Our viticulture research group measures growth and fruit in trial rows, and hand-held photography is too slow and uneven.
We need a vineyard scanning rover: a self-driven, four-wheeled base that carries twelve flash cameras along a row and photographs one side of it.

1. Volume: two rovers a year.
2. View: vines from 0.4 to 1.8 m high, from about 1 m away, seen level and from below. Each camera's aim can be set.
3. Pace: at least 1.6 m/s with eight sets of pictures a second, all cameras together, and under 1 mm of motion smear.
4. Endurance: 2.5 hours at an average 500 W, from 48 V to suit our chargers. One person changes the battery in the field.
5. Ground: grass, banks of 15 degrees, stones 140 mm high. It turns right round on the headland, inside a 2.5 m circle.
6. Size: at most 1.2 m long, and 1.25 m wide at work. It goes through a van door 1.4 m high and 1.4 m wide, made ready without tools.
7. Mass: at most 150 kg, plus 27 kg of instruments on its deck.
8. A person may push the top of the camera frame with 200 N.
9. Weather: rain, spray and dust, but no immersion.
10. Safety: a stop on the machine and one by radio. It holds on the bank without power, and one person can move it with a dead battery.
11. It must take our cameras (29 x 29 x 30 mm, C mount, 3 W, powered through the network lead) and our satellite antenna (5/8 inch x 11 thread).
12. Cost: aim for 40,000 dollars a rover in parts and outside work, cameras included.
13. The maker is a small machine builder with general metalworking, welding and printing, and suppliers for castings, forgings, mouldings, formed plastics, rubber, electronics and coatings.

The designer's answer:

**What the vineyard asks of the machine**

1. **Load cases.** I size the drive at the brief's limits: 150 + 27 = 177 kg, or 1,736 N. The frame must take 200 N at its top. Two rovers a year at 40,000 dollars rule out injection moulds and casting patterns, so shapes come mostly from sheet, stock sections, turning and printing.

**Turning on a narrow headland**

2. **Skid steering.** Steered front wheels on a 600 mm wheelbase, at a mean 35 degrees, turn the rear axle's middle on a radius of 600 / tan 35 = 857 mm. The outer front tyre then sweeps a circle of about 3.0 m, too wide for 2.5 m. Driving the two sides at different speeds turns the rover on the spot, with no steering linkage. The price is scrubbed grass and high wheel torque.

3. **Torque.** With a friction of 0.7, scrub resists with 1,736 x 0.7 x 0.3 = 365 N m. Over the half track of 387 mm that is 942 N at the tyres, or 57 N m for each 240 mm radius wheel. The 15 degree bank with 10 % rolling drag needs about 620 N. That is 56 N m at a lower wheel if the lower pair carries three quarters. Turning therefore sets the drive.

4. **Gearmotors.** Each wheel has a 600 W, 48 V motor on a 40:1 right-angle gearhead: 1.91 x 40 x 0.9 = 69 N m rated, against 57, and the gearhead bears 110 N m at its peak. At 3,000 rpm the wheel turns at 75 rpm, which is 1.9 m/s. A 2 N m spring-applied brake on each motor gives 4 x 2 x 40 / 0.24 = 1,330 N at the tyres. The bank pulls with 449 N.

5. **A separate axle.** A wheel on the gearhead's own 20 mm shaft would be cheaper. Scrub (304 N at 240 mm) and weight (434 N, 157 mm out) would bend that shaft with 141 N m, or 180 MPa before any keyway, reversing every turn. Instead a C45 axle runs in a 6007 and a 6205 bearing in a turned 6061 housing. At the outer bearing its 25 mm journal sees 104 N m, or 68 MPa, again before the keyway. That bearing carries about 1.8 kN. The gearhead shaft enters the axle's hollow end and passes torque only.

6. **Wheels.** Light quad-bike wheels, 19 x 8-8 on four M10 bolts, are bought complete. They put the lowest point, the drain valves, 157 mm above the ground. Their mounting face lies 25 mm inward of the rim's middle, which makes the track 774 mm. With 704 mm, a 200 N push at the mast's top (271 N m) could tip the rover across a 15 degree bank, where its weight would leave only about 250 N m. The left tyres now pass 16 mm from the camera frame and can go no further out, so a 6.4 kg steel plate on the tub's floor, under the battery, adds to the margin.

**Seeing the vine from the side and from below**

7. **Two masts with sloping arms.** Twelve pods, each 114 mm high, would need 1,368 mm on one column. A mast and its arm offer 805 + 402 mm. Two masts 578 mm apart take six pods each and see every vine from two directions, as the pods toe in by 20 degrees. The arms slope 50 degrees from plumb, so their pods, set 15 degrees down from square, look 35 degrees up under the leaves.

8. **One tube throughout.** Masts, arms, posts and bars are 40 x 40 x 3 mm 6063 tube, sawn, drilled and welded to their bars. Riveted knee plates join the arms to the masts. The 200 N push bends a mast at the pivot with 200 x 0.505 = 101 N m, about 20 MPa.

9. **Pods.** Each camera sits in a printed ASA housing. An aluminium mount leads its 3 W into bracket and tube. The LED flash lasts 0.25 ms, in which the rover moves 0.47 mm. One pulse fires all flashes and shutters, ten times a second. A slotted bracket lets each pod tilt from 15 degrees up to 45 down.

**Through the van door**

10. **Fold over the deck.** Upright, the top pod reaches about 1.40 m at its working tilt, which leaves no gap under the door. Telescopic masts fail because brackets and leads occupy the tubes along their length. Bolted masts need tools. So the frame turns 90 degrees about pivots 850 mm high and then stands about 1.27 m high and 1.24 m wide.

11. **Holding it.** Upright, two toggle latches 150 mm below the pivots hold the masts to fixed posts. If one takes the whole push it carries 200 x 505 / 150 = 673 N of its 900 N. Disc springs, nested in threes, press the hinge plates on acetal flanges with 3.6 kN, and a spacer inside each post keeps its walls from bending under them. Four faces at a mean radius of 11.5 mm and a friction of 0.18 give about 30 N m, against an estimated 10.7 N m of frame weight. Worn or wet they still hold about 18 N m; springs in pairs would leave 12. A folded frame that swings could catch someone's hands, so a ball lock pin, put in by hand through a hinge plate, locks it to the rear post. At work the pin is kept in that post's foot plate, with its balls caught under the plate.

12. **Stay.** An adjustable strut from the deck to the bar between the posts sets them plumb and braces them.

**A dry box that can still be opened**

13. **Folded tub.** A tube chassis with panels would have many seams to seal. One 5 mm 5052 sheet, folded four times, is both chassis and enclosure: 810 x 460 x 265 mm. The 4 mm end walls are welded on. The lid's 20 screws pull down on 2 mm spacers, so 3 mm foam is squeezed by a third at each of them.

14. **Deck.** T-slot rails and a 4 mm plate carry posts, computer and instruments. Brackets drop over the box with 2 mm at each end, which shims fill. Twelve screws and one plug, itself held by two more, free the deck.

15. **Cover.** A vacuum-formed ASA shell closes over the computer. It needs a single raised tool, and asks for 10 degrees of draft and generous corners.

**Power, stopping and leads**

16. **Battery.** 48 V x 30 Ah = 1,440 Wh gives 2.9 hours at 500 W. The 13 kg pack slides out at the front on a tray and plugs itself in.

17. **Stops.** The red button, the radio stop, the release key and a computer heartbeat hold a safety relay that drops the drives. A small separate battery lifts the brakes of a dead rover, but only while a button is held.

18. **Leads.** Camera leads run along the masts and hang over to a network switch between the posts. Flash leads hang in free bows so that the pods can tilt.

**How it is made**

- Sheet parts: laser-cut aluminium, mostly 5052, folded where needed; box, deck and panels powder-coated.
- Rails, tubes, clevises, sills, ballast plate: sawn stock, drilled where needed.
- Axles, hubs, housings, sleeves, post spacers: turned.
- Pod housings, hoods, small holders: printed ASA.
- Gaskets: laser-cut foam and EPDM.
- Bought: wheels, gearmotors, bearings, battery, controllers, computer, latches, lock pin, connectors.

**Order of assembly and service**

1. Press the nuts into the tub and walls, weld the box, coat it.
2. Fit axle cartridges from outside and gearmotors from inside, with four screws through both.
3. Screw in the ballast plate; wire and try the open box; close the lid.
4. Lower the deck, shim it and screw it on; fit the wheels.
5. Stand the welded posts; fit stay, gantry, tray, computer and cover.
6. Hang the frame, set the pivot nuts, fit the latches and the lock pin.
7. Mount and aim the pods; tie the leads; plug in the deck; slide in the battery.

Fuses, contactors and safety relay are reached through the rear panel, which has six screws.

**Check against the brief**

- View: to be tested with the chosen lenses. Each pod's tilt can be set, but its 20 degrees of toe-in can't; the group is to be asked if that will do.
- Pace: met by calculation, 1.9 m/s and ten sets a second. Smear: 0.47 mm during the flash; to be tested in sunlight.
- Endurance: 2.9 hours by nominal capacity; to be tested.
- Battery change: possible for one person, but eight hatch screws and two tray screws come out first. That keeps the box dry, but whether it suits the field is the group's to say.
- Ground: 157 mm clearance leaves 17 mm over a 140 mm stone; the loaded tyres' sag is to be worked out. Bank: met by calculation, 56 N m of a rated 69. Turning: 57 N m leaves out rolling drag, which adds 434 x 0.1 x 0.24 = 10 N m and takes a wheel close to its rated 69 N m; the motors' heating in a turn is to be calculated, then tested.
- Headland: met, with a swept circle of about 1.5 m.
- Size: met, 1.08 m long and about 1.16 m wide at work.
- Van door: met, about 1.27 m high and 1.24 m wide when folded. The arms then stick out to the left.
- Mass: estimated at 126 kg with the ballast, though a tally of the parts comes nearer 143 of the 150 allowed; to be settled part by part, then weighed.
- Instruments: 27 kg in the middle of a 200 mm strip of deck plate between the side rails gives 52 MPa, where 5052-H32 yields at about 190, so strength is met. Such a strip would sag by 5 to 6 mm; to be tested. The free deck lies mainly ahead of the cover.
- Push: met by calculation for mast (20 MPa of a yield near 200) and latch, and on level ground for tipping (271 N m against 478 N m of weight at 126 kg, or 371 N m lengthwise). Across a 15 degree bank, with the weight centred 0.48 m up, 1,236 x (0.387 x cos 15 - 0.48 x sin 15) = 308 N m is left, about an eighth to spare. But the camera frame hangs to the left, and a centre 31 mm off that way would use this up, so it isn't shown until the centre is known. Downhill along the row it is missed: 1,236 x (0.3 x cos 15 - 0.48 x sin 15) = 205 N m. The wheelbase must grow by at least 112 mm, of the 120 that the 1.2 m limit leaves. Turning then takes about 77 N m a wheel with rolling drag, past the rated 69, so the drive must be sized again with it. The rear post's foot may have to take 200 x 0.843 = 169 N m; its screws must be checked for that before both feet are tested.
- Weather: to be tested. The pods drain and are not for immersion.
- Safety: both stops are fitted, and the brakes hold the bank by calculation. Moving it dead on level grass should take about 125 N at 126 kg and 174 N at the full 177 kg, plus the gearheads' drag; to be tested.
- Fits: cameras and antenna thread, met.
- Cost: not costed; parts and outside work are to be priced before release. Bought wheels, one gearmotor type, stock tube, and no injection moulds serve it.
- Weak spots: until someone puts the lock pin in, only the pivots' friction holds the folded frame. The rear post has no stay of its own, and must get one if its foot proves too weak. The pods of the front and rear masts have mirrored plates and brackets, so these come in two kinds.

design.py (build123d, millimetres) builds the pieces and their assembly, and ends with product, the parts list, where each made piece names the folder of its shop programs. Its other words: bodies: what moves as one, the first standing still; joins: how the copies of a body hold; joints: a tree, each at 0 in the pose drawn; stops: copies that meet at the end of a range; couples: gears, screws, belts and cables; rolls: how it runs on the floor; cables: drawn only; order: each copy with the way it comes from, and how far; show: about six seconds of the product at work; along: threaded on before the wire is fixed; yearly: how many are made in a year; spec: the ratings, loads, sizes and flows of such a product; drives: what moves each axis; tools: tool points with their payload. Part 1 of 5:

FILE: design.py
"""Vineyard scanning rover: a skid-steered four-wheel base that carries twelve flash cameras on a folding frame."""

import math
from collections import defaultdict

from build123d import *


# x runs along the vine row with the control panel at the rear (+x); the cameras look to -y, the left side.
CLEAR = {3: 3.4, 4: 4.5, 5: 5.5, 6: 6.6, 8: 9, 10: 11}  # clearance holes; a hole at the thread's own size is tapped
PITCH = {3: 0.5, 4: 0.7, 5: 0.8, 6: 1, 8: 1.25, 10: 1.5, 12: 1.75}
FLATS = {4: 7, 5: 8, 6: 10, 8: 13, 10: 16, 12: 18, 16: 24}
KEY_SIZE = {3: 2.5, 4: 3, 5: 4, 6: 5, 8: 6, 10: 8}
PILOT = 2.3  # for 2.9 mm tapping screws in prints
RIVET_HOLE, CLINCH_HOLE, BLIND_NUT_HOLE = 4.1, 8.7, 6.4
BLIND_NUT_THREAD, SEALING_WASHER_T = (-1.4, 7.6), 1
STANDOFF_HOLE, LUG_T, STUD_L = 7.2, 3, 12
RIVET_NUT = {5: (7.1, 9, 12), 6: (9.1, 11, 15), 8: (11.1, 13, 17)}  # flush rivet nuts: hole, countersink, length as set

# Wheels: 19 x 8-8 tyres on 8 inch rims with the 4 x 110 bolt circle of light quad bikes
WHEELBASE, TRACK = 600, 774
TYRE_R, TYRE_HALF, TYRE_WALL = 240, 102, 10
TREAD = [(0, 15, 4), (3.5, 40, 11), (9, 61, 21), (17, 77, 35), (29, 90, 54), (48, 99, 72)]  # drop from the crown, offset and lean of each rib's edge
TREAD_DEPTH, TREAD_PITCHES, GROOVE = 5, 24, 5
TREAD_GROOVES = [[(-40, 10), (-6, 32), (14, 56), (22, 84), (22, 110)], [(-48, 59), (-20, 47), (9, 50)], [(-21, 47), (-12, 68), (-10, 84)]]  # (round, across) the tyre
BEAD_R, RIM_R, RIM_HALF, RIM_SHEET = 101, 115, 80, 3
WHEEL_BOLTS = [(55, 0), (0, 55), (-55, 0), (0, -55)]
DISC_D, DISC_T = 90, 6
DISC_SCREWS = [(25, 0), (0, 25), (-25, 0), (0, -25)]

# Yellow box
BOX_L, BOX_W, BOX_H, BOX_Z = 810, 460, 265, 165
BOX_T, TUB_T, BOX_BEND, BOX_FLANGE = 4, 5, 6, 35  # the tub carries the axles and is thicker than the walls across it
BOX_TOP, FLOOR_Z, END_X, SIDE_Y = BOX_Z + BOX_H, BOX_Z + TUB_T, BOX_L / 2, BOX_W / 2
LID_T, GASKET_T, GASKET_GAP, SPACER_D = 2, 3, 2, 10  # spacers let the screws squeeze the foam by a third
GASKET_W, GASKET_EAR = 10, 16  # a narrow band on the screws' line lifts a plate least between them
RUBBER_T, RUBBER_GAP = 1, 0.8  # flat rubber seals, free and squeezed
LID_Z = BOX_TOP + GASKET_GAP
LEDGE, LEDGE_SCREWS = (30, BOX_W - 2 * BOX_FLANGE), [(-4, y) for y in (-110, 0, 110)]  # it carries the tub's flanges on across each end
LEDGE_X = END_X - BOX_T - LEDGE[0] / 2
FLANGE_SCREWS = [(x, y) for x in range(-360, 361, 120) for y in (-207, 207)]
LID_SCREWS = FLANGE_SCREWS + [(end * (LEDGE_X + x), y) for end in (-1, 1) for x, y in LEDGE_SCREWS]
DRAINS, DRAIN_HOLE = [(x, y) for x in (-375, 375) for y in (-175, 175)], 12  # one of them is the lowest point on any slope

# Battery hatch in the front wall, as (y, z); its fan blows through both bays and out of the right wall
HATCH, HATCH_Z, HATCH_T, HATCH_OPENING = (282, 260), 298, 3, (236, 222)
HATCH_SCREWS = [(y, z) for y in (-130, 0, 130) for z in (-120, 0, 120) if y or z]
RELEASE_AT = (185, 340)  # the key that arms the brake release of a dead rover
FAN, FAN_HOLE, FAN_SCREWS = (80, 25), 74, [(x, y) for x in (-35.75, 35.75) for y in (-35.75, 35.75)]
LOUVRE, OUTLET_AT = (84, 10), (60, 355)  # (x, z) between the tyres

# Rear panel, as (y, z): it carries the switch plate behind its window, and closes the service opening to fuses and controllers
PANEL, PANEL_Z, PANEL_T, PANEL_WINDOW = (266, 176), 332, 4, (144, 72)  # thick enough to squeeze its gasket with six screws
PANEL_SCREWS = [(y, z) for y in (-124, 0, 124) for z in (-80, 80)]  # from its middle
PANEL_OPENING, SWITCH_PLATE = (228, 140), (180, 106)
WINDOW_SCREWS = [(y, z) for y in (-80, 0, 80) for z in (-44.5, 44.5)]
SWITCH_PLATE_SCREWS = [(y, PANEL_Z + z) for y, z in WINDOW_SCREWS]
METER_AT, METER_CUT = (-35, 346), (56, 24)
MAIN_SWITCH_AT, MAIN_SWITCH_CUT = (-36, 312), (44, 22)
BEZEL, BEZEL_SEAL_T, BEZEL_GAP = 3, 1.5, 1  # the barbs hold a bezel so that it squeezes its foam by a third
METER_DEPTH, MAIN_SWITCH_DEPTH = 24, 30
SOCKET_AT, STOP_AT, BUSH_HOLE = (36, 348), (36, 313), 22.3  # 22 mm panel devices, IEC 60947-5-1
SOCKET_FLANGE, SOCKET_SCREWS = (44, 28, 3), [(y, z) for y in (-17.5, 17.5) for z in (-9.5, 9.5)]
DECK_PLUG_AT, PLUG_HOOD, PLUG_HOOD_Z = (30, 392), (62, 22), (GASKET_GAP, 28)  # all that joins box and deck passes this one plug
DECK_LEAD_D, HOOD_LEADS, HOOD_LEAD_Z = 6, (-8, 8), 20

# D-sub, IEC 60807-2 shell size 3, as (length, width, depth)
D_SUB_FLANGE, D_SUB_SCREWS = (53, 12.5, 0.8), [(-23.5, 0), (23.5, 0)]
D_SUB_NOSE, D_SUB_SHELL, D_SUB_REAR = (38.4, 7.9, 6.2), (39, 8.4, 6), (41.3, 10.7, 4)  # the socket's nose, the inside of the plug's shell, the rear shell of both
D_SUB_WALL, D_SUB_CORNER, D_SUB_SLANT, D_SUB_PLAY, D_SUB_CUPS = 0.4, 2.6, 10, 0.4, (35, 5, 8)
JACK_POST_H, JACK_POST_THREAD, JACK_POST_STUD = 6.4, 5.5, 5  # the mated flanges stand so far apart, and the shells overlap by 5.8

# Wheel drive; z runs out along the axle from the outside of the side wall
HOUSING_FLANGE_D, HOUSING_FLANGE_T, HOUSING_D, HOUSING_END = 126, 10, 72, 104
SPIGOT_D, SPIGOT_Z, WALL_HOLE = 78, -4.5, 78.3
GEARHEAD_PILOT, GEARHEAD_BOLTS = 70, [(x, y) for x in (-35, 35) for y in (-35, 35)]
INNER_BEARING, INNER_BEARING_Z = (35, 44, 62, 14), 6  # 6007: bore, shoulder of the inner ring, outside, width
OUTER_BEARING, OUTER_BEARING_Z = (25, 33.6, 52, 15), 79  # 6205
CIRCLIP_T, CIRCLIP_GROOVE_D, CIRCLIP_GROOVE_W = 2, 65, 2.15  # DIN 472, 62 x 2
SEAL, SEAL_Z = (32, 47, 7), 97  # DIN 3760
O_RING, O_RING_GROOVE = (115, 2), (114.6, 120, 1.5)  # outside the bolts, squeezed by a quarter
AXLE_Z, AXLE_SHOULDER_D, AXLE_WAIST_D = (1, 131), 41, 31
SHAFT_D, SHAFT_END, AXLE_DRILL_D, AXLE_BORE_END, AXLE_KEYWAY_END = 20, 31, 18, 38, 31
KEYWAY_RELIEF_D, KEYWAY_RELIEF_Z = 27, (AXLE_KEYWAY_END, 37)  # the broach runs out in it and sheds its chips
AXLE_CIRCLIP_T, AXLE_GROOVE_D, AXLE_GROOVE_W = 1.5, 33, 1.6  # DIN 471, 35 x 1.5
GEARHEAD_KEY, GEARHEAD_KEY_Z = (6, 6, 28, 3.5, 2.8), 15.5  # DIN 6885 A: width, height, length, depth in shaft and in hub
HUB_KEY, HUB_KEY_Z = (8, 7, 22, 4, 3.3), 117.5
HUB_Z, HUB_FLANGE_Z, HUB_FLANGE_D, HUB_BOSS_D, HUB_PILOT_D = (105, 142), (122, 132), 130, 56, 66
HUB_RECESS_D, AXLE_THREAD, AXLE_CAP = 36, 22, (35, 9)
SHAFT_GRIP, SEAT_GRIP = 0.01, 0.015  # k5 journals, and the M7 seat of the 6007, which locates the axle both ways
SEAT_PLAY, END_FLOAT = 0.02, 1  # the 6205 slides into an H7 seat and floats there
BEVEL_Z, MOTOR_X, MOTOR_PILOT, MOTOR_SHAFT_D = -94, 70, 70, 14
MOTOR_FLAT, SET_SCREW_Z = 5.5, -18
MOTOR_L, BRAKE_L, ENCODER_L = 110, 40, 22
BRAKE_KEY, BRAKE_HUB, BRAKE_HUB_Z, BRAKE_DISC, BRAKE_DISC_Z = (5, 5, 16, 3, 2.3), 24, (2, 20), 52, (5, 9)
STUB_D, STUB_FLAT, ENCODER_HUB, ENCODER_DISC, ENCODER_SET_Z = 8, 3.5, 16, 26, 6
MOTOR_BOLT_CIRCLE = 90
MOTOR_BOLTS = [(x * MOTOR_BOLT_CIRCLE / math.sqrt(8), y * MOTOR_BOLT_CIRCLE / math.sqrt(8)) for x in (-1, 1) for y in (-1, 1)]
BRAKE_SCREWS, ENCODER_SCREWS = [(0, -30), (26, 15), (-26, 15)], [(-16, 0), (16, 0)]
RATIO, MOTOR_RPM, MOTOR_NM, GEARHEAD_PEAK_NM, GEARHEAD_EFFICIENCY = 40, 3000, 1.91, 110, 0.9

# Battery and power parts
BATTERY, BATTERY_X, BATTERY_FLANGE = (330, 160, 190), -190, 15
BATTERY_STUDS = [(x, y) for x in (-172, 172) for y in (-60, 60)]
BALLAST, BALLAST_SCREWS = (340, 160, 15), [(x, y) for x in (-140, 140) for y in (-60, 60)]  # on the floor under the battery's tray, against tipping on a bank
BATTERY_TRAY_X, BATTERY_TRAY_W, BATTERY_TRAY_T, BATTERY_TRAY_Z = (-392, -8), 191, 4, 188  # a drawer in the grooves of two runners
PULL, PULL_SLOT, PULL_SLOT_Z, EAR_H = (150, 64), (110, 30), 37, 26  # its upturned front is the handle, with an ear for each post
RUNNER, RUNNER_Y, RUNNER_GROOVE, RUNNER_FLARE = (364, 20, 28), 96, (10, 5), (10, 2)  # the groove's depth and width; the lead-in's length and rise
BATTERY_POST, BATTERY_POST_Y, POST_SCREW_Z = (20, 60), 106, 218  # the ears stop on the posts, and are screwed to them from the front
PLUNGER_AT, PLUNGER_PIN, DRAW = (-170, 92.5), 4, 280  # the pin rides in a notch of the tray, and stops it so far out until it is lifted
DRAWER_PLUG, DRAWER_PLUG_Z, DRAWER_PLUG_DEPTH, DRAWER_PLUG_SCREWS = (50, 20), 262, 18, [(-36, 0), (36, 0)]
CONTROLLER, CONTROLLERS = (140, 110, 30), [(-100, 355), (100, 355)]
CONTROLLER_SCREWS = [(x, y) for x in (-60, 60) for y in (-45, 45)]
BULKHEAD_TOP, BULKHEAD_WAY_D, BULKHEAD_WAYS = 418, 32, [(-196, 330), (196, 330), (0, 396)]
POWER_PLATE, POWER_PLATE_X, POWER_PLATE_Z = (360, 180), 205, 190  # it stands 20 above the floor, between the rear gearmotors
POWER_PLATE_SCREWS = [(x, y) for x in (-160, 160) for y in (-80, 80)]
LUG_SPAN = {"Main fuse": 94, "Charge fuse": 64, "Drive fuse": 64, "Control fuse": 64, "Contactor": 70, "Main contactor": 70, "Bus bar": 94, "Safety relay": 104,
            "Release battery": 104, "Brake diodes": 74, "Converter 24 V": 124, "Converter 12 V": 124, "Terminal block": 70, "Inertial unit": 44}
POWER_PARTS = {"Main fuse": [(-120, 12)], "Bus bar": [(-5, 12)], "Brake diodes": [(120, 12)], "Contactor": [(-125, 60)], "Safety relay": [(-15, 60)],
               "Release battery": [(105, 60)], "Converter 24 V": [(-90, -48)], "Main contactor": [(26, -35)], "Control fuse": [(26, -76)],
               "Drive fuse": [(114, -22), (114, -48)], "Charge fuse": [(114, -74)]}

# Deck: black T-slot profile with 8 mm slots
RAIL, RAIL_X, RAIL_Y, CROSS_X = (30, 60), (-460, 408), 225, 390
SLOT_W, SLOT_LIP, SLOT_ROOM, SLOT_DEPTH, CORE_D = 8.2, 2.2, 16.5, 9, 6.8
BRACKET_L, BRACKET_Y, BRACKET_T, BRACKET_WEB, BRACKET_REACH, BRACKET_DROP = 90, 190, 6, 4, (35, 10), 36
BRACKET_SCREWS, BRACKET_SCREW_Z = (-18, 0, 18), 412
WEB_GAP, WEB_LEAD_IN, DECK_SHIM_H = 2, 2, 28  # the webs drop over the box with this gap at each end, and shims fill it afterwards
RAIL_Z = LID_Z + LID_T + BRACKET_T
DECK_Z, DECK_T = RAIL_Z + RAIL[1], 4
DECK_TOP = DECK_Z + DECK_T
DECK_WINDOW = ((20, 330), (-170, 0))
GUIDE, GUIDE_FLANGE_T, GUIDE_PLAY, GUIDE_FLARE = (28, 10), 4, 0.3, 0.8  # it lines the deck leads' way under the rear cross rail
GUIDE_NOTCH, GUIDE_SCREW_Z, GUIDE_WASHER = (GUIDE[0] + 2 * GUIDE_PLAY, GUIDE[1] / 2), RAIL[0] / 2, (6.4, 25, 1.5)
DECK_CLIPS_X, RELEASE_CLIP, CLIP_RISE = (280, 200), (-330, 185), 6  # two under the deck plate and one on it
RAIL_SCREWS = [(-340, -RAIL_Y), *[(x, RAIL_Y) for x in (-340, -100, 140, 380)]]
CROSS_SCREWS = [(x, y) for x in (-CROSS_X, CROSS_X) for y in (-90, 90)]
END_PLATE_T, END_PLATE_SCREWS = 2, [(y, z) for y in (-135, 0, 135) for z in (15, 45)]

# Purple cover, with the tray and sills under it
SILL, SILLS, SILL_HOLES = (410, 30, 18), [(-100, -213), (-5, 125)], [(150, 10), (360, 10)]
TRAY_X, TRAY_Y, TRAY_T = (-100, 450), (-228, 140), 4
TRAY_Z = DECK_TOP + SILL[2]
TRAY_TOP = TRAY_Z + TRAY_T
TRAY_SCREWS = [(x + along, y - math.copysign(inward, y)) for x, y in SILLS for along, inward in SILL_HOLES]
TRAY_WAY, TRAY_WAYS = (40, 128), [(-42, -42), (110, -42)]
COVER_X, COVER_Y, COVER_H, COVER_CORNER, COVER_EDGE = (-36, 438), (-212, 125), 228, 70, 26
NOSE_X, NOSE_Y, NOSE_H, NOSE_CORNER, NOSE_EDGE = (-88, 120), (-135, 50), 165, 52, 18
COVER_DRAFT, COVER_T, COVER_BLEND, COVER_FOOT = 10, 2.65, 8, 4
COVER_SCREWS = [(x, y) for x in (-80, 180, 434) for y in (-222, 134)]
COMPUTER, COMPUTER_AT, MOUNT_H = (220, 170, 85), (280, -85), 12
COMPUTER_MOUNTS = [(x, y) for x in (-120, 120) for y in (-60, 60)]
TRAY_PARTS = {"Converter 24 V": (80, 65), "Converter 12 V": (230, 65), "Terminal block": (35, -42)}
FAN_AT = (355, 62)
BOARD_T, STANDOFF_H = 1.6, 10
TRIGGER_BOARD, TRIGGER_AT, TRIGGER_HOLES = (110, 70), (85, -150), [(x, y) for x in (-50, 50) for y in (-30, 30)]
TRIGGER_PLUGS = {"supply": (-38, 28), "relay": (-20, 28), "computer": (34, 24), "rear flash": (-36, -28), "front flash": (-18, -28), "tower": (30, -28)}

# Posts and folding frame: 40 x 40 x 3 tube
TUBE, TUBE_WALL, TUBE_CORNER = 40, 3, 1
MAST_X, MAST_Y, MAST_Z = (-220, 358), -305, (550, 1355)
POST_Y, PIVOT_Z, POST_MITRE, POST_LAND, FOLD = -261, 850, 20, 4, 90
MAST_GAP = POST_Y - MAST_Y - TUBE
POST_TOP = PIVOT_Z + TUBE / 2 + MAST_GAP  # the folded mast lies on this land
BAR_L = MAST_X[1] - MAST_X[0] - TUBE
TOP_BAR_Z, POST_BAR_Z, ARM_BAR_AT = 1205, 792, 141
ARM_ANGLE, ARM_L, ARM_ROOT_Z = 50, 402, 652  # from plumb; length and height of its upper face at the mast
FOOT_X, FOOT_Y, FOOT_T = (-40, 70), (-64, 89), 8
FOOT_TOP = DECK_TOP + FOOT_T
FOOT_RAIL_SCREWS, FOOT_DECK_SCREWS = [(x, -RAIL_Y - POST_Y) for x in (-30, 38)], [(x, 76) for x in (-30, CROSS_X - MAST_X[1])]
TOE, GUSSET_WALL, GUSSET_RIB = 6, 4, 3
FRONT_GUSSET = dict(width=28, base=40, height=36, corner=5.5, base_hole=28, back_holes=(24,))
SIDE_GUSSET = dict(width=40, base=45, height=66, corner=8.5, base_hole=32, back_holes=(38, 55))
PLATE_T, SHIM_T, HINGE_R = 3, 1, 33
HINGE_RIVETS = [(y, z) for y in (-10, 10) for z in (-25, 0, 25)]  # from the mast's middle, at the pivot's height
KNEE_L, KNEE_MAST_RIVETS, KNEE_ARM_RIVETS = 80, [(y, d) for y in (-10, 10) for d in (10, 30)], [(-24, 10), (-64, 10), (-41, 30), (-64, 30)]
SLEEVE_D, BUSH_D, BUSH_L, BUSH_FLANGE = 14, 18, 8, (30, SHIM_T)
DISC_SPRING, NESTED = (10.2, 20, 1.1, 1.3), 3  # DIN 2093 A: bore, outside, thickness, and fitted height at 1.2 kN; 1.55 when free
CATCH_R, CATCH_STOW = 24, (46, -44)  # the lock pin's holes meet so far from the pivot when the frame is folded; at work the pin is kept in the foot plate
LATCH_Z, LATCH_PIN, LATCH_OPEN = 700, (8, 14), 20
LATCH_RIVETS, KEEPER_RIVETS, LATCH_T = (-12, 2), (0, 12), 1.5
EARTH_Z, BUFFER_Z = 609, 575

# Stay from the deck to the bar between the posts
STAY_X, STAY_FOOT_Y, STAY_HEAD_Z, STAY_ACCESS_D = -135, 140, 785, 12
CLEVIS, CLEVIS_WALL, CLEVIS_L, CLEVIS_PIN, PIN_HOLE = 50, 4.8, 36, 35, 8.2
STAY_TUBE, STAY_CAP_T, STAY_ROD = (-14, 306), 16, 110
STAY_EYE, STAY_EYE_THREAD = (20, 40, 12), 24  # thickness, and length below and above its pin

# Camera pods; z runs forward along the lens from the back of the face plate, y up
TOE_IN, TILT_RANGE = 20, (-15, 45)
MAST_PODS, ARM_PODS = [(1310, 15), (1105, 0), (928, 0), (750, 0)], [(245, 15), (51, 15)]  # place on the tube, tilt downward
FACE_W, FACE_Y, FACE_T, LENS_OFFSET, LENS_HOLE = 68, (-23, 91), 3, 12, 33
FLASH_H, FLASH_D, FLASH_WALL, FLASH_Y, FLASH_WINDOW, DIFFUSER_T = 67, 33, 2.5, 57.5, (54, 55), 2
FLASH_SCREWS = [(x, y) for x in (-30, 30) for y in (-29.5, 29.5)]
FLASH_BOARD, FLASH_BOARD_HOLES, FLASH_POST_H = (50, 60), [(0, -25), (0, 25)], 16
FLASH_PLUGS, SHUTTER_PLUG, LEAD_SLOT = [(-10, -12), (10, -12)], (0, -12), (34, 10)
SCREW_BOSS = 8
COUPLING = (9, 36)
CAMERA_CASE, CAMERA_SCREWS = (44, 45, 42), [(x, y) for x in (-18, 18) for y in (-18.5, 18.5)]
CAMERA, CAMERA_Z, CAMERA_FIXING = 29, (-39, -9), [(y, -23) for y in (-8.5, 8.5)]
TRIGGER_SOCKET, TRIGGER_PLUG, PLUG_WINDOW, PLUG_HUG = (10, 9), (6, 10), ((-8, 15.5), (-6.5, 14.5)), 0.9  # the plugs squeeze the foam round them by a quarter
PLUG_SEAL_T, PLUG_NECK = 5, 3.5  # the network plug's boot squeezes the foam to its neck, and so closes the slot under the latch
CAMERA_MOUNT, CAMERA_MOUNT_CORNER, MOUNT_ENDS = (8, 28, 32), 10, [(-18, y) for y in (-9, 9)]
MOUNT_PLAY, MOUNT_BEAD = 0.2, (1.2, 1.5)  # width and depth of the sealant round the mount
POD_DRAIN, POD_DRAIN_X, POD_DRAINS_Z = 3, -13, (-37.5, -4.5)  # one of them is the lowest point at any tilt
LENS_RING, LENS_RING_Z = (30, 2), 1.2  # squeezed by a quarter between lens and face plate
RING_LEAD_IN, RING_LEAD_IN_ANGLE, RING_LEAD_IN_EDGE = 1.5, 20, 0.3  # ISO 3601-2
LENS_D, LENS_Z, C_MOUNT = 30, (-4, 13), 25.4
GLASS_D, GLASS_RIM, GLASS_RISE = 22, 2.5, 2
HOOD_D, HOOD_Z = 36, (FACE_T + 1, 20)
HOOD_NOSE_D, HOOD_NOSE_Z = 32.6, 2.5  # it pushes the lens ring home, and keeps it from creeping up the lead-in
POD_PIVOT_Z, CLAMP_R, WAVE_WASHER_T = -32, 18, 0.5
CHEEK_T, CHEEK_H, CHEEK_REACH, CHEEK_R, CHEEK_LEG, CHEEK_STANDOFF, CHEEK_SCREWS = 4, 30, 34, 24, 38, 2, (14, 30)
RJ45 = (11.8, 8.2, 12)  # IEC 60603-7 socket: width, height, depth

# Network switch on the bar between the posts
SWITCH, SWITCH_X, SWITCH_FRONT = (104, 36, 56), 67, 22
SWITCH_PORTS = [(x, y) for x in (-42.5, -25.5, -8.5, 8.5, 25.5, 42.5) for y in (-8, 8)]
HOLDER_WALL, HOLDER_D, HOLDER_LIP, HOLDER_SCREWS = 5, 22, 27, (-35, 35)
TIES_X = (-78, -17)

# Navigation gantry across the front: 40 x 40 T-slot profile
GANTRY_X, GANTRY_PROFILE, UPRIGHT_L, UPRIGHT_THREAD = -440, 40, 226, 24
GANTRY_FOOT_L, GANTRY_FOOT_SCREWS = 100, [(35, 0), (65, 0)]
GANTRY_Z = FOOT_TOP + UPRIGHT_L
GANTRY_TOP = GANTRY_Z + GANTRY_PROFILE
SHELF_X, SHELF_Y, SHELF_T, SHELF_SCREW_Y = (-510, -277), (-245, -150), 4, -168
TOWER_AT, TOWER_D, TOWER_L, TOWER_FOOT = (-368, -220), 34, 126, (46, 35)
RADIO, RADIO_AT, RADIO_SCREWS = (72, 34, 80), (-313, -170), (-22, 22)
ROW_CAMERA, ROW_CAMERA_AT, ROW_CAMERA_SCREWS = (46, 90, 38), (-487, -198), (-25, 25)
ANTENNA_Y, ANTENNA_D, STALK_D, STALK_L, STALK_THREAD = 82, 140, 25, 72, (15.875, 2.309, 14)  # 5/8 inch x 11 survey thread
LIDAR_SCREWS = (-42, 42)
RELEASE_BUTTON, RELEASE_BUTTON_Z, RELEASE_BUTTON_SCREWS = (90, 40, 36), 660, [(-60, 0), (60, 0)]  # outside the right upright, for one who walks beside
NAV_BOX, NAV_BOX_AT, NAV_BOX_SCREWS = (110, 132, 46), (-364, 612), [(x, y) for x in (-40, 40) for y in (-50, 50)]
NAV_PLATE_T, NAV_PLATE_BAR, NAV_PLATE_SCREWS = 3, ((-475, -300), (684, 720)), (570, 702)
IMU_AT, IMU_CAP, IMU_CAP_SPAN = (-320, 135), (62, 44, 58), 76
IMU_POCKET_L = 57.5  # clears the ends of the inertial unit's lugs


def middle(span):
    return (span[0] + span[1]) / 2


def extent(span):
    return span[1] - span[0]


def about(size, centre=0):
    return (centre - size / 2, centre + size / 2)


def block(x, y, z, corner=0, mode=Mode.ADD):
    """A block between three spans, its upright edges rounded by corner."""
    with BuildSketch(Plane.XY.offset(z[0])) as outline:
        with Locations((middle(x), middle(y))):
            RectangleRounded(extent(x), extent(y), corner) if corner else Rectangle(extent(x), extent(y))
    extrude(outline.sketch, amount=extent(z), mode=mode)


def rounds(d, places, z, plane=Plane.XY, mode=Mode.ADD):
    """Round bosses at places on a plane, over the span z along its normal."""
    with BuildSketch(plane.offset(z[0])) as outline:
        with Locations(*places):
            Circle(d / 2)
    extrude(outline.sketch, amount=extent(z), mode=mode)


def bores(d, places, z, plane=Plane.XY):
    rounds(d, places, z, plane, Mode.SUBTRACT)


def hexagon(flats, z, mode=Mode.ADD):
    with BuildSketch(Plane.XY.offset(z[0])) as outline:
        RegularPolygon(flats / 2, 6, major_radius=False)
    extrude(outline.sketch, amount=extent(z), mode=mode)


def turned(profile, plane=Plane.XZ, mode=Mode.ADD):
    """A body of revolution from (diameter, height) corners, about the plane's y axis."""
    with BuildSketch(plane) as section:
        with BuildLine():
            Polyline(*[(d / 2, z) for d, z in profile], close=True)
        make_face()
    revolve(section.sketch, Axis(plane.origin, plane.y_dir), mode=mode)


def ring(bore, outside, z, mode=Mode.ADD):
    turned([(bore, z[0]), (outside, z[0]), (outside, z[1]), (bore, z[1])], mode=mode)


def shifted(places, origin):
    return [(x + origin[0], y + origin[1]) for x, y in places]


def lugs(piece, at=(0, 0)):
    return [(at[0] + x, at[1]) for x in about(LUG_SPAN[piece])]


CENTRE = [(0, 0)]
SIDE_PLANE = Plane(origin=(0, 0, 0), x_dir=(1, 0, 0), z_dir=(0, -1, 0))  # (x, z), its normal toward -y
END_PLANE = Plane.YZ  # (y, z), its normal toward +x


# ---------------------------------------------------------------- yellow box

def folded(corners, thickness, radius):
    """The section of a folded sheet, from the corners of its middle line."""
    with BuildSketch() as section:
        with BuildLine():
            FilletPolyline(*corners, radius=radius + thickness / 2)
        trace(line_width=thickness)
    return section.sketch.clean()


def make_tub():
    side, low, high = SIDE_Y - TUB_T / 2, TUB_T / 2, BOX_H - TUB_T / 2
    half = [(side, low), (side, high), (SIDE_Y - BOX_FLANGE, high)]
    axles = [(x, TYRE_R - BOX_Z) for x in about(WHEELBASE)]
    with BuildPart() as tub:
        extrude(END_PLANE * folded([(-y, z) for y, z in half[::-1]] + half, TUB_T, BOX_BEND), amount=END_X - BOX_T, both=True)
        bores(WALL_HOLE, axles, about(BOX_W), SIDE_PLANE)
        bores(CLEAR[8], [p for axle in axles for p in shifted(GEARHEAD_BOLTS, axle)], about(BOX_W), SIDE_PLANE)
        outlet = (OUTLET_AT[0], OUTLET_AT[1] - BOX_Z)
        bores(FAN_HOLE, [outlet], (-SIDE_Y, 0), SIDE_PLANE)
        bores(CLEAR[4], shifted(FAN_SCREWS, outlet), (-SIDE_Y, 0), SIDE_PLANE)
        bores(DRAIN_HOLE, DRAINS, (0, TUB_T))
        bores(CLEAR[8], shifted(BALLAST_SCREWS, (BATTERY_X, 0)), (0, TUB_T))
        bores(STANDOFF_HOLE, shifted(POWER_PLATE_SCREWS, (POWER_PLATE_X, 0)), (0, TUB_T))
        bores(BLIND_NUT_HOLE, FLANGE_SCREWS, (BOX_H - TUB_T, BOX_H))
    return tub.part


def make_lid_ledge():
    """Its +x edge is welded to an end wall and its ends to the tub's flanges; the seams are dressed flush."""
    with BuildPart() as ledge:
        block(about(LEDGE[0]), about(LEDGE[1]), (0, TUB_T))
        bores(BLIND_NUT_HOLE, LEDGE_SCREWS, (0, TUB_T))
    return ledge.part


WEB_SCREWS = [(y + along, BRACKET_SCREW_Z) for y in (-BRACKET_Y, BRACKET_Y) for along in BRACKET_SCREWS]


def end_wall():
    """An end wall of the box, drawn in (y, z)."""
    with BuildSketch() as wall:
        with Locations((0, BOX_Z + BOX_H / 2)):
            RectangleRounded(BOX_W, BOX_H, BOX_BEND + TUB_T)
        with Locations(*WEB_SCREWS):
            Circle(BLIND_NUT_HOLE / 2, mode=Mode.SUBTRACT)
    return wall.sketch


def make_front_wall():
    with BuildPart() as wall:
        extrude(end_wall(), amount=BOX_T)
        block(about(HATCH_OPENING[0]), about(HATCH_OPENING[1], HATCH_Z), (0, BOX_T), 3, Mode.SUBTRACT)
        bores(BLIND_NUT_HOLE, shifted(HATCH_SCREWS, (0, HATCH_Z)), (0, BOX_T))
        bores(BUSH_HOLE, [RELEASE_AT], (0, BOX_T))
    return wall.part


def make_rear_wall():
    with BuildPart() as wall:
        extrude(end_wall(), amount=BOX_T)
        block(about(PANEL_OPENING[0]), about(PANEL_OPENING[1], PANEL_Z), (0, BOX_T), 3, Mode.SUBTRACT)
        bores(BLIND_NUT_HOLE, shifted(PANEL_SCREWS, (0, PANEL_Z)), (0, BOX_T))
    return wall.part


def make_switch_plate():
    with BuildPart() as plate:
        block(about(SWITCH_PLATE[0]), about(SWITCH_PLATE[1], PANEL_Z), (0, BOX_T), 3)
        for at, size in ((METER_AT, METER_CUT), (MAIN_SWITCH_AT, MAIN_SWITCH_CUT)):
            block(about(size[0] + 0.4, at[0]), about(size[1] + 0.4, at[1]), (0, BOX_T), 0.5, Mode.SUBTRACT)
        bores(BUSH_HOLE, [SOCKET_AT, STOP_AT], (0, BOX_T))
        bores(4, SWITCH_PLATE_SCREWS, (0, BOX_T))
        bores(3, shifted(SOCKET_SCREWS, SOCKET_AT), (0, BOX_T))
    return plate.part


def make_bulkhead():
    with BuildPart() as bulkhead:
        with BuildSketch() as outline:
            with Locations((0, middle((FLOOR_Z, BULKHEAD_TOP)))):
                Rectangle(BOX_W - 2 * TUB_T, BULKHEAD_TOP - FLOOR_Z)
            chamfer(outline.vertices().group_by(Axis.Y)[0], 12)  # water passes to the drains
            chamfer(outline.vertices().group_by(Axis.Y)[-1], 28)  # these pass the lid's nuts, and let the air through
        extrude(amount=BOX_T)
        bores(BULKHEAD_WAY_D, BULKHEAD_WAYS, (0, BOX_T))
        block(about(DRAWER_PLUG[0] + 6), about(DRAWER_PLUG[1] + 6, DRAWER_PLUG_Z), (0, BOX_T), 3, Mode.SUBTRACT)  # room for the plug to float
        bores(CLEAR[4], shifted(DRAWER_PLUG_SCREWS, (0, DRAWER_PLUG_Z)), (0, BOX_T))
        bores(CLEAR[4], [p for at in CONTROLLERS for p in shifted(CONTROLLER_SCREWS, at)], (0, BOX_T))
    return bulkhead.part


def d_shell(size, z, grow=0, at=(0, 0), mode=Mode.ADD):
    """The D that keys the deck's plug; its length is taken over the rounded corners."""
    corner = D_SUB_CORNER + grow
    tips = 2 * corner * (math.tan(math.radians(45 + D_SUB_SLANT / 2)) - 1)
    with BuildSketch(Plane.XY.offset(z[0])) as shell:
        with Locations(at):
            Trapezoid(size[0] + 2 * grow + tips, size[1] + 2 * grow, 90 - D_SUB_SLANT)
        fillet(shell.vertices(), corner)
    extrude(shell.sketch, amount=extent(z), mode=mode)


def make_rear_panel():
    through = (0, PANEL_T)
    with BuildPart() as panel:
        block(about(PANEL[0]), about(PANEL[1], PANEL_Z), through, 3)
        block(about(PANEL_WINDOW[0]), about(PANEL_WINDOW[1], PANEL_Z), through, 2, Mode.SUBTRACT)
        d_shell(D_SUB_REAR, through, D_SUB_PLAY, DECK_PLUG_AT, Mode.SUBTRACT)
        bores(CLEAR[5], shifted(PANEL_SCREWS, (0, PANEL_Z)), through)
        bores(CLEAR[4], SWITCH_PLATE_SCREWS, through)
        bores(3, shifted(D_SUB_SCREWS, DECK_PLUG_AT), through)
    return panel.part


PLUG_SEAT = D_SUB_FLANGE[2] + JACK_POST_H  # the plug's flange lies on the socket's two posts
PLUG_BACK, HOOD_MOUTH = PLUG_SEAT + D_SUB_FLANGE[2], [about(size + 0.6) for size in D_SUB_FLANGE[:2]]


def make_plug_hood():
    """The panel's face is z = 0; the two leads leave upward, and are potted in with the plug."""
    mouth, back = PLUG_HOOD_Z
    with BuildPart() as hood:
        block(about(PLUG_HOOD[0]), about(PLUG_HOOD[1]), PLUG_HOOD_Z, 3)
        block(*HOOD_MOUTH, (mouth, PLUG_BACK), 1, Mode.SUBTRACT)
        d_shell(D_SUB_REAR, (mouth, back - 3), D_SUB_PLAY, mode=Mode.SUBTRACT)
        bores(CLEAR[3], D_SUB_SCREWS, PLUG_HOOD_Z)
        bores(DECK_LEAD_D + 0.2, [(x, HOOD_LEAD_Z) for x in HOOD_LEADS], (-PLUG_HOOD[1], 0), SIDE_PLANE)
    return hood.part


def make_hood_gasket():  # self-adhesive; the hood squeezes it on the panel, round the socket's cut-out and posts
    with BuildPart() as foam:
        block(about(PLUG_HOOD[0]), about(PLUG_HOOD[1]), (0, GASKET_T), 3)
        block(*HOOD_MOUTH, (0, GASKET_T), 1, Mode.SUBTRACT)
    return foam.part


def gasket(spacers):
    length, width = (2 * max(along) for along in zip(*spacers))
    with BuildPart() as foam:
        block(about(length + GASKET_W), about(width + GASKET_W), (0, GASKET_T), GASKET_W / 2)
        block(about(length - GASKET_W), about(width - GASKET_W), (0, GASKET_T), 1, Mode.SUBTRACT)
        rounds(GASKET_EAR, spacers, (0, GASKET_T))
        bores(SPACER_D - 0.4, spacers, (0, GASKET_T))  # the foam keeps them captive
    return foam.part


def make_lid_gasket():
    return gasket(LID_SCREWS)


def make_hatch_gasket():
    return gasket(HATCH_SCREWS)


def make_panel_gasket():
    return gasket(PANEL_SCREWS)


def make_window_gasket():
    return gasket(WINDOW_SCREWS)


def bezel_seal(cut):
    with BuildPart() as foam:
        block(about(cut[0] + 2 * BEZEL), about(cut[1] + 2 * BEZEL), (0, BEZEL_SEAL_T), 2)
        block(about(cut[0]), about(cut[1]), (0, BEZEL_SEAL_T), 0.5, Mode.SUBTRACT)
    return foam.part


def make_meter_seal():
    return bezel_seal(METER_CUT)


def make_main_switch_seal():
    return bezel_seal(MAIN_SWITCH_CUT)


def make_socket_seal():
    with BuildPart() as seal:
        block(about(SOCKET_FLANGE[0]), about(SOCKET_FLANGE[1]), (0, RUBBER_T), 3)
        bores(BUSH_HOLE, CENTRE, (0, RUBBER_T))
        bores(CLEAR[3], SOCKET_SCREWS, (0, RUBBER_T))
    return seal.part


def make_louvre_gasket():
    with BuildPart() as seal:
        block(about(LOUVRE[0]), about(LOUVRE[0]), (0, RUBBER_T), 4)
        bores(FAN_HOLE, CENTRE, (0, RUBBER_T))
        bores(CLEAR[4], FAN_SCREWS, (0, RUBBER_T))
    return seal.part


def make_lid():
    with BuildPart() as lid:
        block(about(BOX_L), about(BOX_W), (0, LID_T), 4)
        bores(CLEAR[5], LID_SCREWS, (0, LID_T))
    return lid.part


def make_battery_hatch():
    through = (0, HATCH_T)
    with BuildPart() as hatch:
        block(about(HATCH[0]), about(HATCH[1]), through, 4)
        bores(CLEAR[5], HATCH_SCREWS, through)
        bores(FAN_HOLE, CENTRE, through)
        bores(CLEAR[4], FAN_SCREWS, through)
    return hatch.part


def make_battery_runner():
    """It stands on z = 0 with its groove toward -y; turned half round, it serves the left side."""
    (length, width, height), (depth, gap), (lead, rise) = RUNNER, RUNNER_GROOVE, RUNNER_FLARE
    low, end = BATTERY_TRAY_Z - FLOOR_Z, length / 2
    half = [(end - lead, low), (end, low - rise), (end, low + gap + rise), (end - lead, low + gap)]
    with BuildPart() as runner:
        block(about(length), about(width), (0, height))
        with BuildSketch(SIDE_PLANE.offset(width / 2 - depth)):
            Polygon(*half, *[(-x, z) for x, z in half[::-1]], align=None)
        extrude(amount=depth, mode=Mode.SUBTRACT)
        bores(6, [(x, PLUNGER_AT[1] - RUNNER_Y) for x in (PLUNGER_AT[0], -PLUNGER_AT[0])], (0, height))
    return runner.part


def make_ballast():
    with BuildPart() as ballast:
        block(about(BALLAST[0]), about(BALLAST[1]), (0, BALLAST[2]), 4)
        bores(8, BALLAST_SCREWS, (0, BALLAST[2]))
    return ballast.part


def make_battery_post():
    side, height = BATTERY_POST
    with BuildPart() as post:
        block(about(side), about(side), (0, height))
        bores(6, [(0, POST_SCREW_Z - FLOOR_Z)], about(side), END_PLANE)
    return post.part


EAR_SCREWS = [(y, POST_SCREW_Z) for y in about(2 * BATTERY_POST_Y)]


def make_battery_tray():
    """Its underside is z = 0; the chamfers at its rear end lead it in between the posts."""
    (front, rear), t, edge = BATTERY_TRAY_X, BATTERY_TRAY_T, BATTERY_TRAY_W / 2
    ear, (ear_low, ear_high) = BATTERY_POST_Y + BATTERY_POST[0] / 2, about(EAR_H, POST_SCREW_Z - BATTERY_TRAY_Z)
    half = [(edge, 0), (edge, ear_low), (ear, ear_low), (ear, ear_high), (PULL[0] / 2 + 15, ear_high), (PULL[0] / 2, PULL[1])]
    pin_x, pin_y = BATTERY_X + PLUNGER_AT[0], PLUNGER_AT[1]
    with BuildPart() as tray:
        extrude(SIDE_PLANE * folded([(front - t / 2, PULL[1]), (front - t / 2, t / 2), (rear, t / 2)], t, t + 1), amount=ear, both=True)
        with BuildSketch(END_PLANE) as outline:
            Polygon(*half, *[(-y, z) for y, z in half[::-1]], align=None)
            fillet(outline.vertices().filter_by(lambda corner: corner.Y > 1), 3)
            with Locations((0, PULL_SLOT_Z)):
                SlotOverall(*PULL_SLOT, mode=Mode.SUBTRACT)
        extrude(amount=front - t, mode=Mode.INTERSECT)
        chamfer(tray.edges().filter_by(Axis.Z).group_by(Axis.X)[-1], 8)
        block((pin_x - PLUNGER_PIN, pin_x + DRAW + PLUNGER_PIN / 2), (pin_y - PLUNGER_PIN / 2 - 0.5, ear), (0, t), 0.5, Mode.SUBTRACT)
        bores(CLEAR[6], shifted(EAR_SCREWS, (0, -BATTERY_TRAY_Z)), (front - t, front), END_PLANE)
        bores(4, shifted(BATTERY_STUDS, (BATTERY_X, 0)), (0, t))  # plain, for flush clinch studs
    return tray.part


POWER_STUDS = [p for piece, places in POWER_PARTS.items() for at in places for p in lugs(piece, at)]


def make_power_plate():
    with BuildPart() as plate:
        block(about(POWER_PLATE[0]), about(POWER_PLATE[1]), (0, HATCH_T), 4)
        bores(CLEAR[5], POWER_PLATE_SCREWS, (0, HATCH_T))
        bores(4, POWER_STUDS, (0, HATCH_T))  # plain, for flush clinch studs
    return plate.part


# ---------------------------------------------------------------- wheel drive

INNER_SEAT_END, OUTER_SEAT_END = INNER_BEARING_Z + INNER_BEARING[3], OUTER_BEARING_Z + OUTER_BEARING[3]
INNER_SEAT, OUTER_SEAT = INNER_BEARING[2] - SEAT_GRIP, OUTER_BEARING[2] + SEAT_PLAY
INNER_JOURNAL, OUTER_JOURNAL = INNER_BEARING[0] + SHAFT_GRIP, OUTER_BEARING[0] + SHAFT_GRIP
HUB_FIT, SHAFT_FIT = OUTER_JOURNAL + 0.02, SHAFT_D + 0.02
HOUSING_OUTSIDE = [(SPIGOT_D - 1, SPIGOT_Z), (SPIGOT_D, SPIGOT_Z + 0.5), (SPIGOT_D, 0), (HOUSING_FLANGE_D - 1, 0), (HOUSING_FLANGE_D, 0.5),
                   (HOUSING_FLANGE_D, HOUSING_FLANGE_T - 0.5), (HOUSING_FLANGE_D - 1, HOUSING_FLANGE_T), (HOUSING_D + 6, HOUSING_FLANGE_T),
                   (HOUSING_D, HOUSING_FLANGE_T + 3), (HOUSING_D, HOUSING_END - 1), (HOUSING_D - 2, HOUSING_END)]
HOUSING_BORE = [(GEARHEAD_PILOT + 1, SPIGOT_Z), (GEARHEAD_PILOT, SPIGOT_Z + 0.5), (GEARHEAD_PILOT, 0), (INNER_SEAT + 1, 0), (INNER_SEAT, 0.5),
                (INNER_SEAT, INNER_SEAT_END), (OUTER_BEARING[2] + 4, INNER_SEAT_END), (OUTER_BEARING[2] + 4, OUTER_BEARING_Z - 3),
                (OUTER_SEAT, OUTER_BEARING_Z - 1), (OUTER_SEAT, OUTER_SEAT_END + END_FLOAT), (SEAL[1] - 3, OUTER_SEAT_END + END_FLOAT)]
SEAL_SEAT = [(SEAL[1] + 1, HOUSING_END), (SEAL[1], HOUSING_END - 0.5), (SEAL[1], SEAL_Z), (SEAL[1] - 3, SEAL_Z)]
AXLE_INNER_END = [(INNER_BEARING[0] - 2, AXLE_Z[0]), (INNER_JOURNAL, AXLE_Z[0] + 1), (INNER_JOURNAL, INNER_SEAT_END), (AXLE_SHOULDER_D, INNER_SEAT_END)]
AXLE_OUTER_END = [(OUTER_BEARING[0] - 2, AXLE_Z[1]), (OUTER_JOURNAL, AXLE_Z[1] - 1), (OUTER_JOURNAL, OUTER_BEARING_Z), (AXLE_WAIST_D, OUTER_BEARING_Z),
                  (AXLE_WAIST_D, AXLE_BORE_END + 16), (AXLE_SHOULDER_D, AXLE_BORE_END + 6)]
AXLE_BORE = [(SHAFT_D + 1, AXLE_Z[0]), (SHAFT_FIT, AXLE_Z[0] + 0.5), (SHAFT_FIT, sum(KEYWAY_RELIEF_Z) / 2)]
HUB_FRONT = [(HUB_PILOT_D - 2, HUB_Z[1]), (HUB_PILOT_D, HUB_Z[1] - 1), (HUB_PILOT_D, HUB_FLANGE_Z[1]), (HUB_FLANGE_D - 1, HUB_FLANGE_Z[1]),
             (HUB_FLANGE_D, HUB_FLANGE_Z[1] - 0.5)]
HUB_BACK = [(HUB_BOSS_D - 2, HUB_Z[0]), (HUB_BOSS_D, HUB_Z[0] + 1), (HUB_BOSS_D, HUB_FLANGE_Z[0] - 8), (HUB_PILOT_D, HUB_FLANGE_Z[0] - 3), (HUB_PILOT_D, HUB_FLANGE_Z[0]),
            (HUB_FLANGE_D - 1, HUB_FLANGE_Z[0]), (HUB_FLANGE_D, HUB_FLANGE_Z[0] + 0.5)]
HUB_BORE = [(HUB_RECESS_D + 1, HUB_Z[1]), (HUB_RECESS_D, HUB_Z[1] - 0.5), (HUB_RECESS_D, HUB_FLANGE_Z[1]), (HUB_FIT, HUB_FLANGE_Z[1]),
            (HUB_FIT, HUB_Z[0] + 0.5), (OUTER_BEARING[0] + 1, HUB_Z[0])]
AXLE_GROOVE_Z, BRAKE_KEY_Z, DISC_THREAD = (INNER_BEARING_Z - AXLE_GROOVE_W, INNER_BEARING_Z), MOTOR_L + middle(BRAKE_HUB_Z), 12

def keyseat(key, shaft_d, z, mode=Mode.SUBTRACT):
    """The round-ended seat of a parallel key, on the +x side of a shaft."""
    width, height, length, depth, _ = key
    with BuildSketch(END_PLANE.offset(shaft_d / 2 - depth)) as seat:
        with Locations((0, z)):
            SlotOverall(length, width, rotation=90)
    extrude(seat.sketch, amount=height, mode=mode)


def make_bearing_housing():
    with BuildPart() as housing:
        turned(HOUSING_OUTSIDE + SEAL_SEAT + HOUSING_BORE[::-1])
        ring(0, CIRCLIP_GROOVE_D, (INNER_BEARING_Z - CIRCLIP_GROOVE_W, INNER_BEARING_Z), Mode.SUBTRACT)
        ring(*O_RING_GROOVE[:2], (0, O_RING_GROOVE[2]), Mode.SUBTRACT)
        bores(CLEAR[8], GEARHEAD_BOLTS, (0, HOUSING_FLANGE_T))
    return housing.part


def make_axle():
    with BuildPart() as axle:
        turned([(0, AXLE_BORE[-1][1])] + AXLE_BORE[::-1] + AXLE_INNER_END + AXLE_OUTER_END[::-1] + [(0, AXLE_Z[1])])
        ring(AXLE_GROOVE_D, AXLE_SHOULDER_D, AXLE_GROOVE_Z, Mode.SUBTRACT)
        bores(AXLE_DRILL_D, CENTRE, (AXLE_Z[0], AXLE_BORE_END))
        bores(KEYWAY_RELIEF_D, CENTRE, KEYWAY_RELIEF_Z)
        block((0, SHAFT_D / 2 + GEARHEAD_KEY[4]), about(GEARHEAD_KEY[0]), (AXLE_Z[0], AXLE_KEYWAY_END), mode=Mode.SUBTRACT)
        keyseat(HUB_KEY, OUTER_BEARING[0], HUB_KEY_Z)
        bores(10, CENTRE, (AXLE_Z[1] - AXLE_THREAD, AXLE_Z[1]))
        bores(10 - PITCH[10], CENTRE, (AXLE_Z[1] - AXLE_THREAD - 4, AXLE_Z[1]))
    return axle.part


SEAL_SLEEVE_OUTSIDE = [(SEAL[0] - 1.2, HUB_Z[0]), (SEAL[0], HUB_Z[0] - 0.6), (SEAL[0], OUTER_SEAT_END)]
SEAL_SLEEVE_BORE = [(HUB_FIT + 1, HUB_Z[0]), (HUB_FIT, HUB_Z[0] - 0.5), (HUB_FIT, OUTER_SEAT_END)]
AXLE_CAP_OUTSIDE = [(AXLE_CAP[0] - 1, AXLE_CAP[1]), (AXLE_CAP[0], AXLE_CAP[1] - 0.5), (AXLE_CAP[0], 0)]
AXLE_CAP_BORE = [(22.4, AXLE_CAP[1]), (CLEAR[10], AXLE_CAP[1] - 5.7), (CLEAR[10], 0)]  # for an ISO 10642 M10 head


def make_seal_sleeve():
    with BuildPart() as sleeve:
        turned(SEAL_SLEEVE_OUTSIDE + SEAL_SLEEVE_BORE[::-1])
    return sleeve.part


def make_axle_cap():
    with BuildPart() as cap:
        turned(AXLE_CAP_OUTSIDE + AXLE_CAP_BORE[::-1])
    return cap.part


def make_hub():
    with BuildPart() as hub:
        turned(HUB_BACK + HUB_FRONT[::-1] + HUB_BORE)
        block((0, OUTER_BEARING[0] / 2 + HUB_KEY[4]), about(HUB_KEY[0]), (HUB_Z[0], HUB_FLANGE_Z[1]), mode=Mode.SUBTRACT)
        bores(10, WHEEL_BOLTS, HUB_FLANGE_Z)
        bores(6, DISC_SCREWS, (HUB_Z[1] - DISC_THREAD, HUB_Z[1]))
        bores(6 - PITCH[6], DISC_SCREWS, (HUB_Z[1] - DISC_THREAD - 3, HUB_Z[1]))
    return hub.part


def make_centre_disc():
    with BuildPart() as disc:
        rounds(DISC_D, CENTRE, (0, DISC_T))
        with Locations(*[(x, y, DISC_T) for x, y in DISC_SCREWS]):
            CounterSinkHole(CLEAR[6] / 2, 13.5 / 2, counter_sink_angle=90)
    return disc.part


# ---------------------------------------------------------------- deck

def slot_profile(width, height):
    """A T-slot profile, with a core and its outward slots in each square of it."""
    cores = [(0, 0)] if height == width else [(0, y) for y in about(height - width)]
    half = [(0, SLOT_W / 2), (SLOT_LIP, SLOT_W / 2), (SLOT_LIP, SLOT_ROOM / 2), (SLOT_LIP + 2.8, SLOT_ROOM / 2), (SLOT_DEPTH, SLOT_W / 2)]
    slot = [(width / 2 - depth, y) for depth, y in half] + [(width / 2 - depth, -y) for depth, y in half[::-1]]
    with BuildSketch() as profile:
        RectangleRounded(width, height, 2)
        for x, y in cores:
            for angle in (0, 90, 180, 270):
                if y * math.sin(math.radians(angle)) > -1:
                    with Locations(Location((x, y), angle)):
                        Polygon(*slot[::-1], align=None, mode=Mode.SUBTRACT)
        with Locations(*cores):
            Circle(CORE_D / 2, mode=Mode.SUBTRACT)
        if len(cores) == 2:
            RectangleRounded(width - 8, 11, 2, mode=Mode.SUBTRACT)
        else:
            with GridLocations(width - 10, width - 10, 2, 2):
                Rectangle(6, 6, mode=Mode.SUBTRACT)
    return profile.sketch


def make_deck_rail():
    with BuildPart() as rail:
        extrude(slot_profile(*RAIL), amount=extent(RAIL_X))
    return rail.part


CROSS_L = 2 * RAIL_Y - RAIL[0]
GUIDE_ALONG = CROSS_L / 2 + DECK_PLUG_AT[0]


def make_cross_rail():
    with BuildPart() as rail:
        extrude(slot_profile(*RAIL), amount=CROSS_L)
    return rail.part


def make_rear_cross_rail():
    with BuildPart() as rail:
        add(make_cross_rail())
        block(about(RAIL[0]), (-RAIL[1] / 2, GUIDE_NOTCH[1] - RAIL[1] / 2), about(GUIDE_NOTCH[0], GUIDE_ALONG), mode=Mode.SUBTRACT)
    return rail.part


def make_lead_guide():
    """The cross rail's inner face is z = 0 and its underside y = 0; both leads run in flared bores, clear of the lid's edge and the rail."""
    ends = (-GUIDE_FLANGE_T, RAIL[0] + END_PLATE_T)
    with BuildPart() as guide:
        block(about(GUIDE[0]), about(GUIDE[1]), ends, 1)
        block(about(GUIDE[0]), (-GUIDE[1] / 2, GUIDE_SCREW_Z + GUIDE[0] / 2), (-GUIDE_FLANGE_T, 0), 1)
        bores(DECK_LEAD_D + 0.4, [(x, 0) for x in HOOD_LEADS], ends)
        chamfer(guide.edges().filter_by(GeomType.CIRCLE).filter_by(lambda edge: edge.is_closed), GUIDE_FLARE)
        bores(CLEAR[6], [(0, GUIDE_SCREW_Z)], (-GUIDE_FLANGE_T, 0))
    return guide.part


BRACKET_SECTION = [(-BRACKET_REACH[0], 0), (0, 0), (0, -BRACKET_DROP), (BRACKET_WEB, -BRACKET_DROP), (BRACKET_WEB, 0), (BRACKET_REACH[1], 0),
                   (BRACKET_REACH[1], BRACKET_T), (-BRACKET_REACH[0], BRACKET_T)]
BRACKET_HOLES = [(CROSS_X - END_X - WEB_GAP, y) for y in about(2 * (RAIL_Y - BRACKET_Y))]


def make_deck_bracket():
    with BuildPart() as bracket:
        with BuildSketch(SIDE_PLANE):
            Polygon(*BRACKET_SECTION, align=None)
        extrude(amount=BRACKET_L / 2, both=True)
        chamfer(bracket.edges().filter_by(Axis.Y).group_by(Axis.Z)[0].sort_by(Axis.X)[0], WEB_LEAD_IN)
        bores(CLEAR[6], [(y, BRACKET_SCREW_Z - LID_Z - LID_T) for y in BRACKET_SCREWS], (0, BRACKET_WEB), END_PLANE)  # 0.8 of play each way on the M5 screws
        with Locations(*[Location((x, y, 0), (180, 0, 0)) for x, y in BRACKET_HOLES]):
            CounterSinkHole(CLEAR[6] / 2, 13.5 / 2, depth=BRACKET_T, counter_sink_angle=90)
    return bracket.part


def make_deck_shim():  # cut from the sheet that fills the gap as measured, and slid up from below
    with BuildPart() as shim:
        block(about(BRACKET_L - 20), about(DECK_SHIM_H), (0, WEB_GAP), 2)
        for x in BRACKET_SCREWS:
            block(about(CLEAR[6], x), (-CLEAR[6] / 2, DECK_SHIM_H), (0, WEB_GAP), 3, Mode.SUBTRACT)
    return shim.part


def on_feet(places):
    return [p for x in MAST_X for p in shifted(places, (x, POST_Y))]


UPRIGHTS = [(GANTRY_X, -RAIL_Y), (GANTRY_X, RAIL_Y)]
GANTRY_SCREWS = [p for at in UPRIGHTS for p in shifted(GANTRY_FOOT_SCREWS, at)]
*FOOT_CLINCH_NUTS, FOOT_CROSS_SCREW = on_feet(FOOT_DECK_SCREWS)  # the rear post has no stay, so its foot is screwed to the cross rail


def make_deck_plate():
    through = (0, DECK_T)
    with BuildPart() as deck:
        block((RAIL_X[0], END_X), about(2 * RAIL_Y + RAIL[0]), through, 3)
        block(*DECK_WINDOW, through, 20, Mode.SUBTRACT)
        bores(CLEAR[6], RAIL_SCREWS + CROSS_SCREWS + GANTRY_SCREWS + on_feet(FOOT_RAIL_SCREWS) + [FOOT_CROSS_SCREW], through)
        bores(CLEAR[8], [(STAY_X, STAY_FOOT_Y)], through)
        bores(CLINCH_HOLE, FOOT_CLINCH_NUTS, through)
        bores(BLIND_NUT_HOLE, TRAY_SCREWS, through)
        bores(4, lugs("Inertial unit", IMU_AT) + [(x, IMU_AT[1]) for x in about(IMU_CAP_SPAN, IMU_AT[0])], through)
    return deck.part


def make_deck_end_plate():
    with BuildPart() as plate:
        block(about(CROSS_L - 1), (1, RAIL[1] - 0.5), (0, END_PLATE_T), 2)
        bores(CLEAR[6], END_PLATE_SCREWS, (0, END_PLATE_T))
    return plate.part


def make_rear_end_plate():
    with BuildPart() as plate:
        add(make_deck_end_plate())
        block(about(GUIDE_NOTCH[0], DECK_PLUG_AT[0]), (0, GUIDE_NOTCH[1] + GUIDE_PLAY), (0, END_PLATE_T), 1, Mode.SUBTRACT)
    return plate.part


# ---------------------------------------------------------------- cover

def make_sill():
    length, width, height = SILL
    tips = [(x - start, abs(side) - abs(y)) for start, side in SILLS for x, y in COVER_SCREWS if y * side > 0 and 0 < x - start < length]  # room for the cover's screws
    with BuildPart() as sill:
        block((0, length), about(width), about(height))
        bores(CLEAR[5], SILL_HOLES + tips, about(height))
    return sill.part


def make_tray():
    through = (0, TRAY_T)
    with BuildPart() as tray:
        block(TRAY_X, TRAY_Y, through, 3)
        for x, y in TRAY_WAYS:
            block(about(TRAY_WAY[0], x), about(TRAY_WAY[1], y), through, 10, Mode.SUBTRACT)
        bores(FAN_HOLE, [FAN_AT], through)
        bores(CLEAR[5], TRAY_SCREWS, through)
        bores(4, COVER_SCREWS + shifted(COMPUTER_MOUNTS, COMPUTER_AT) + shifted(FAN_SCREWS, FAN_AT), through)
        bores(4, [p for piece, at in TRAY_PARTS.items() for p in lugs(piece, at)], through)
        bores(3, shifted(TRIGGER_HOLES, TRIGGER_AT), through)
    return tray.part


def tapered_box(x, y, height, corner, edge, inset):
    with BuildPart(mode=Mode.PRIVATE) as box:
        with BuildSketch():
            with Locations((middle(x), middle(y))):
                RectangleRounded(extent(x) - 2 * inset, extent(y) - 2 * inset, corner - inset)
        extrude(amount=height - inset, taper=COVER_DRAFT)
        fillet(box.edges().group_by(Axis.Z)[-1], edge - inset)
    return box.part
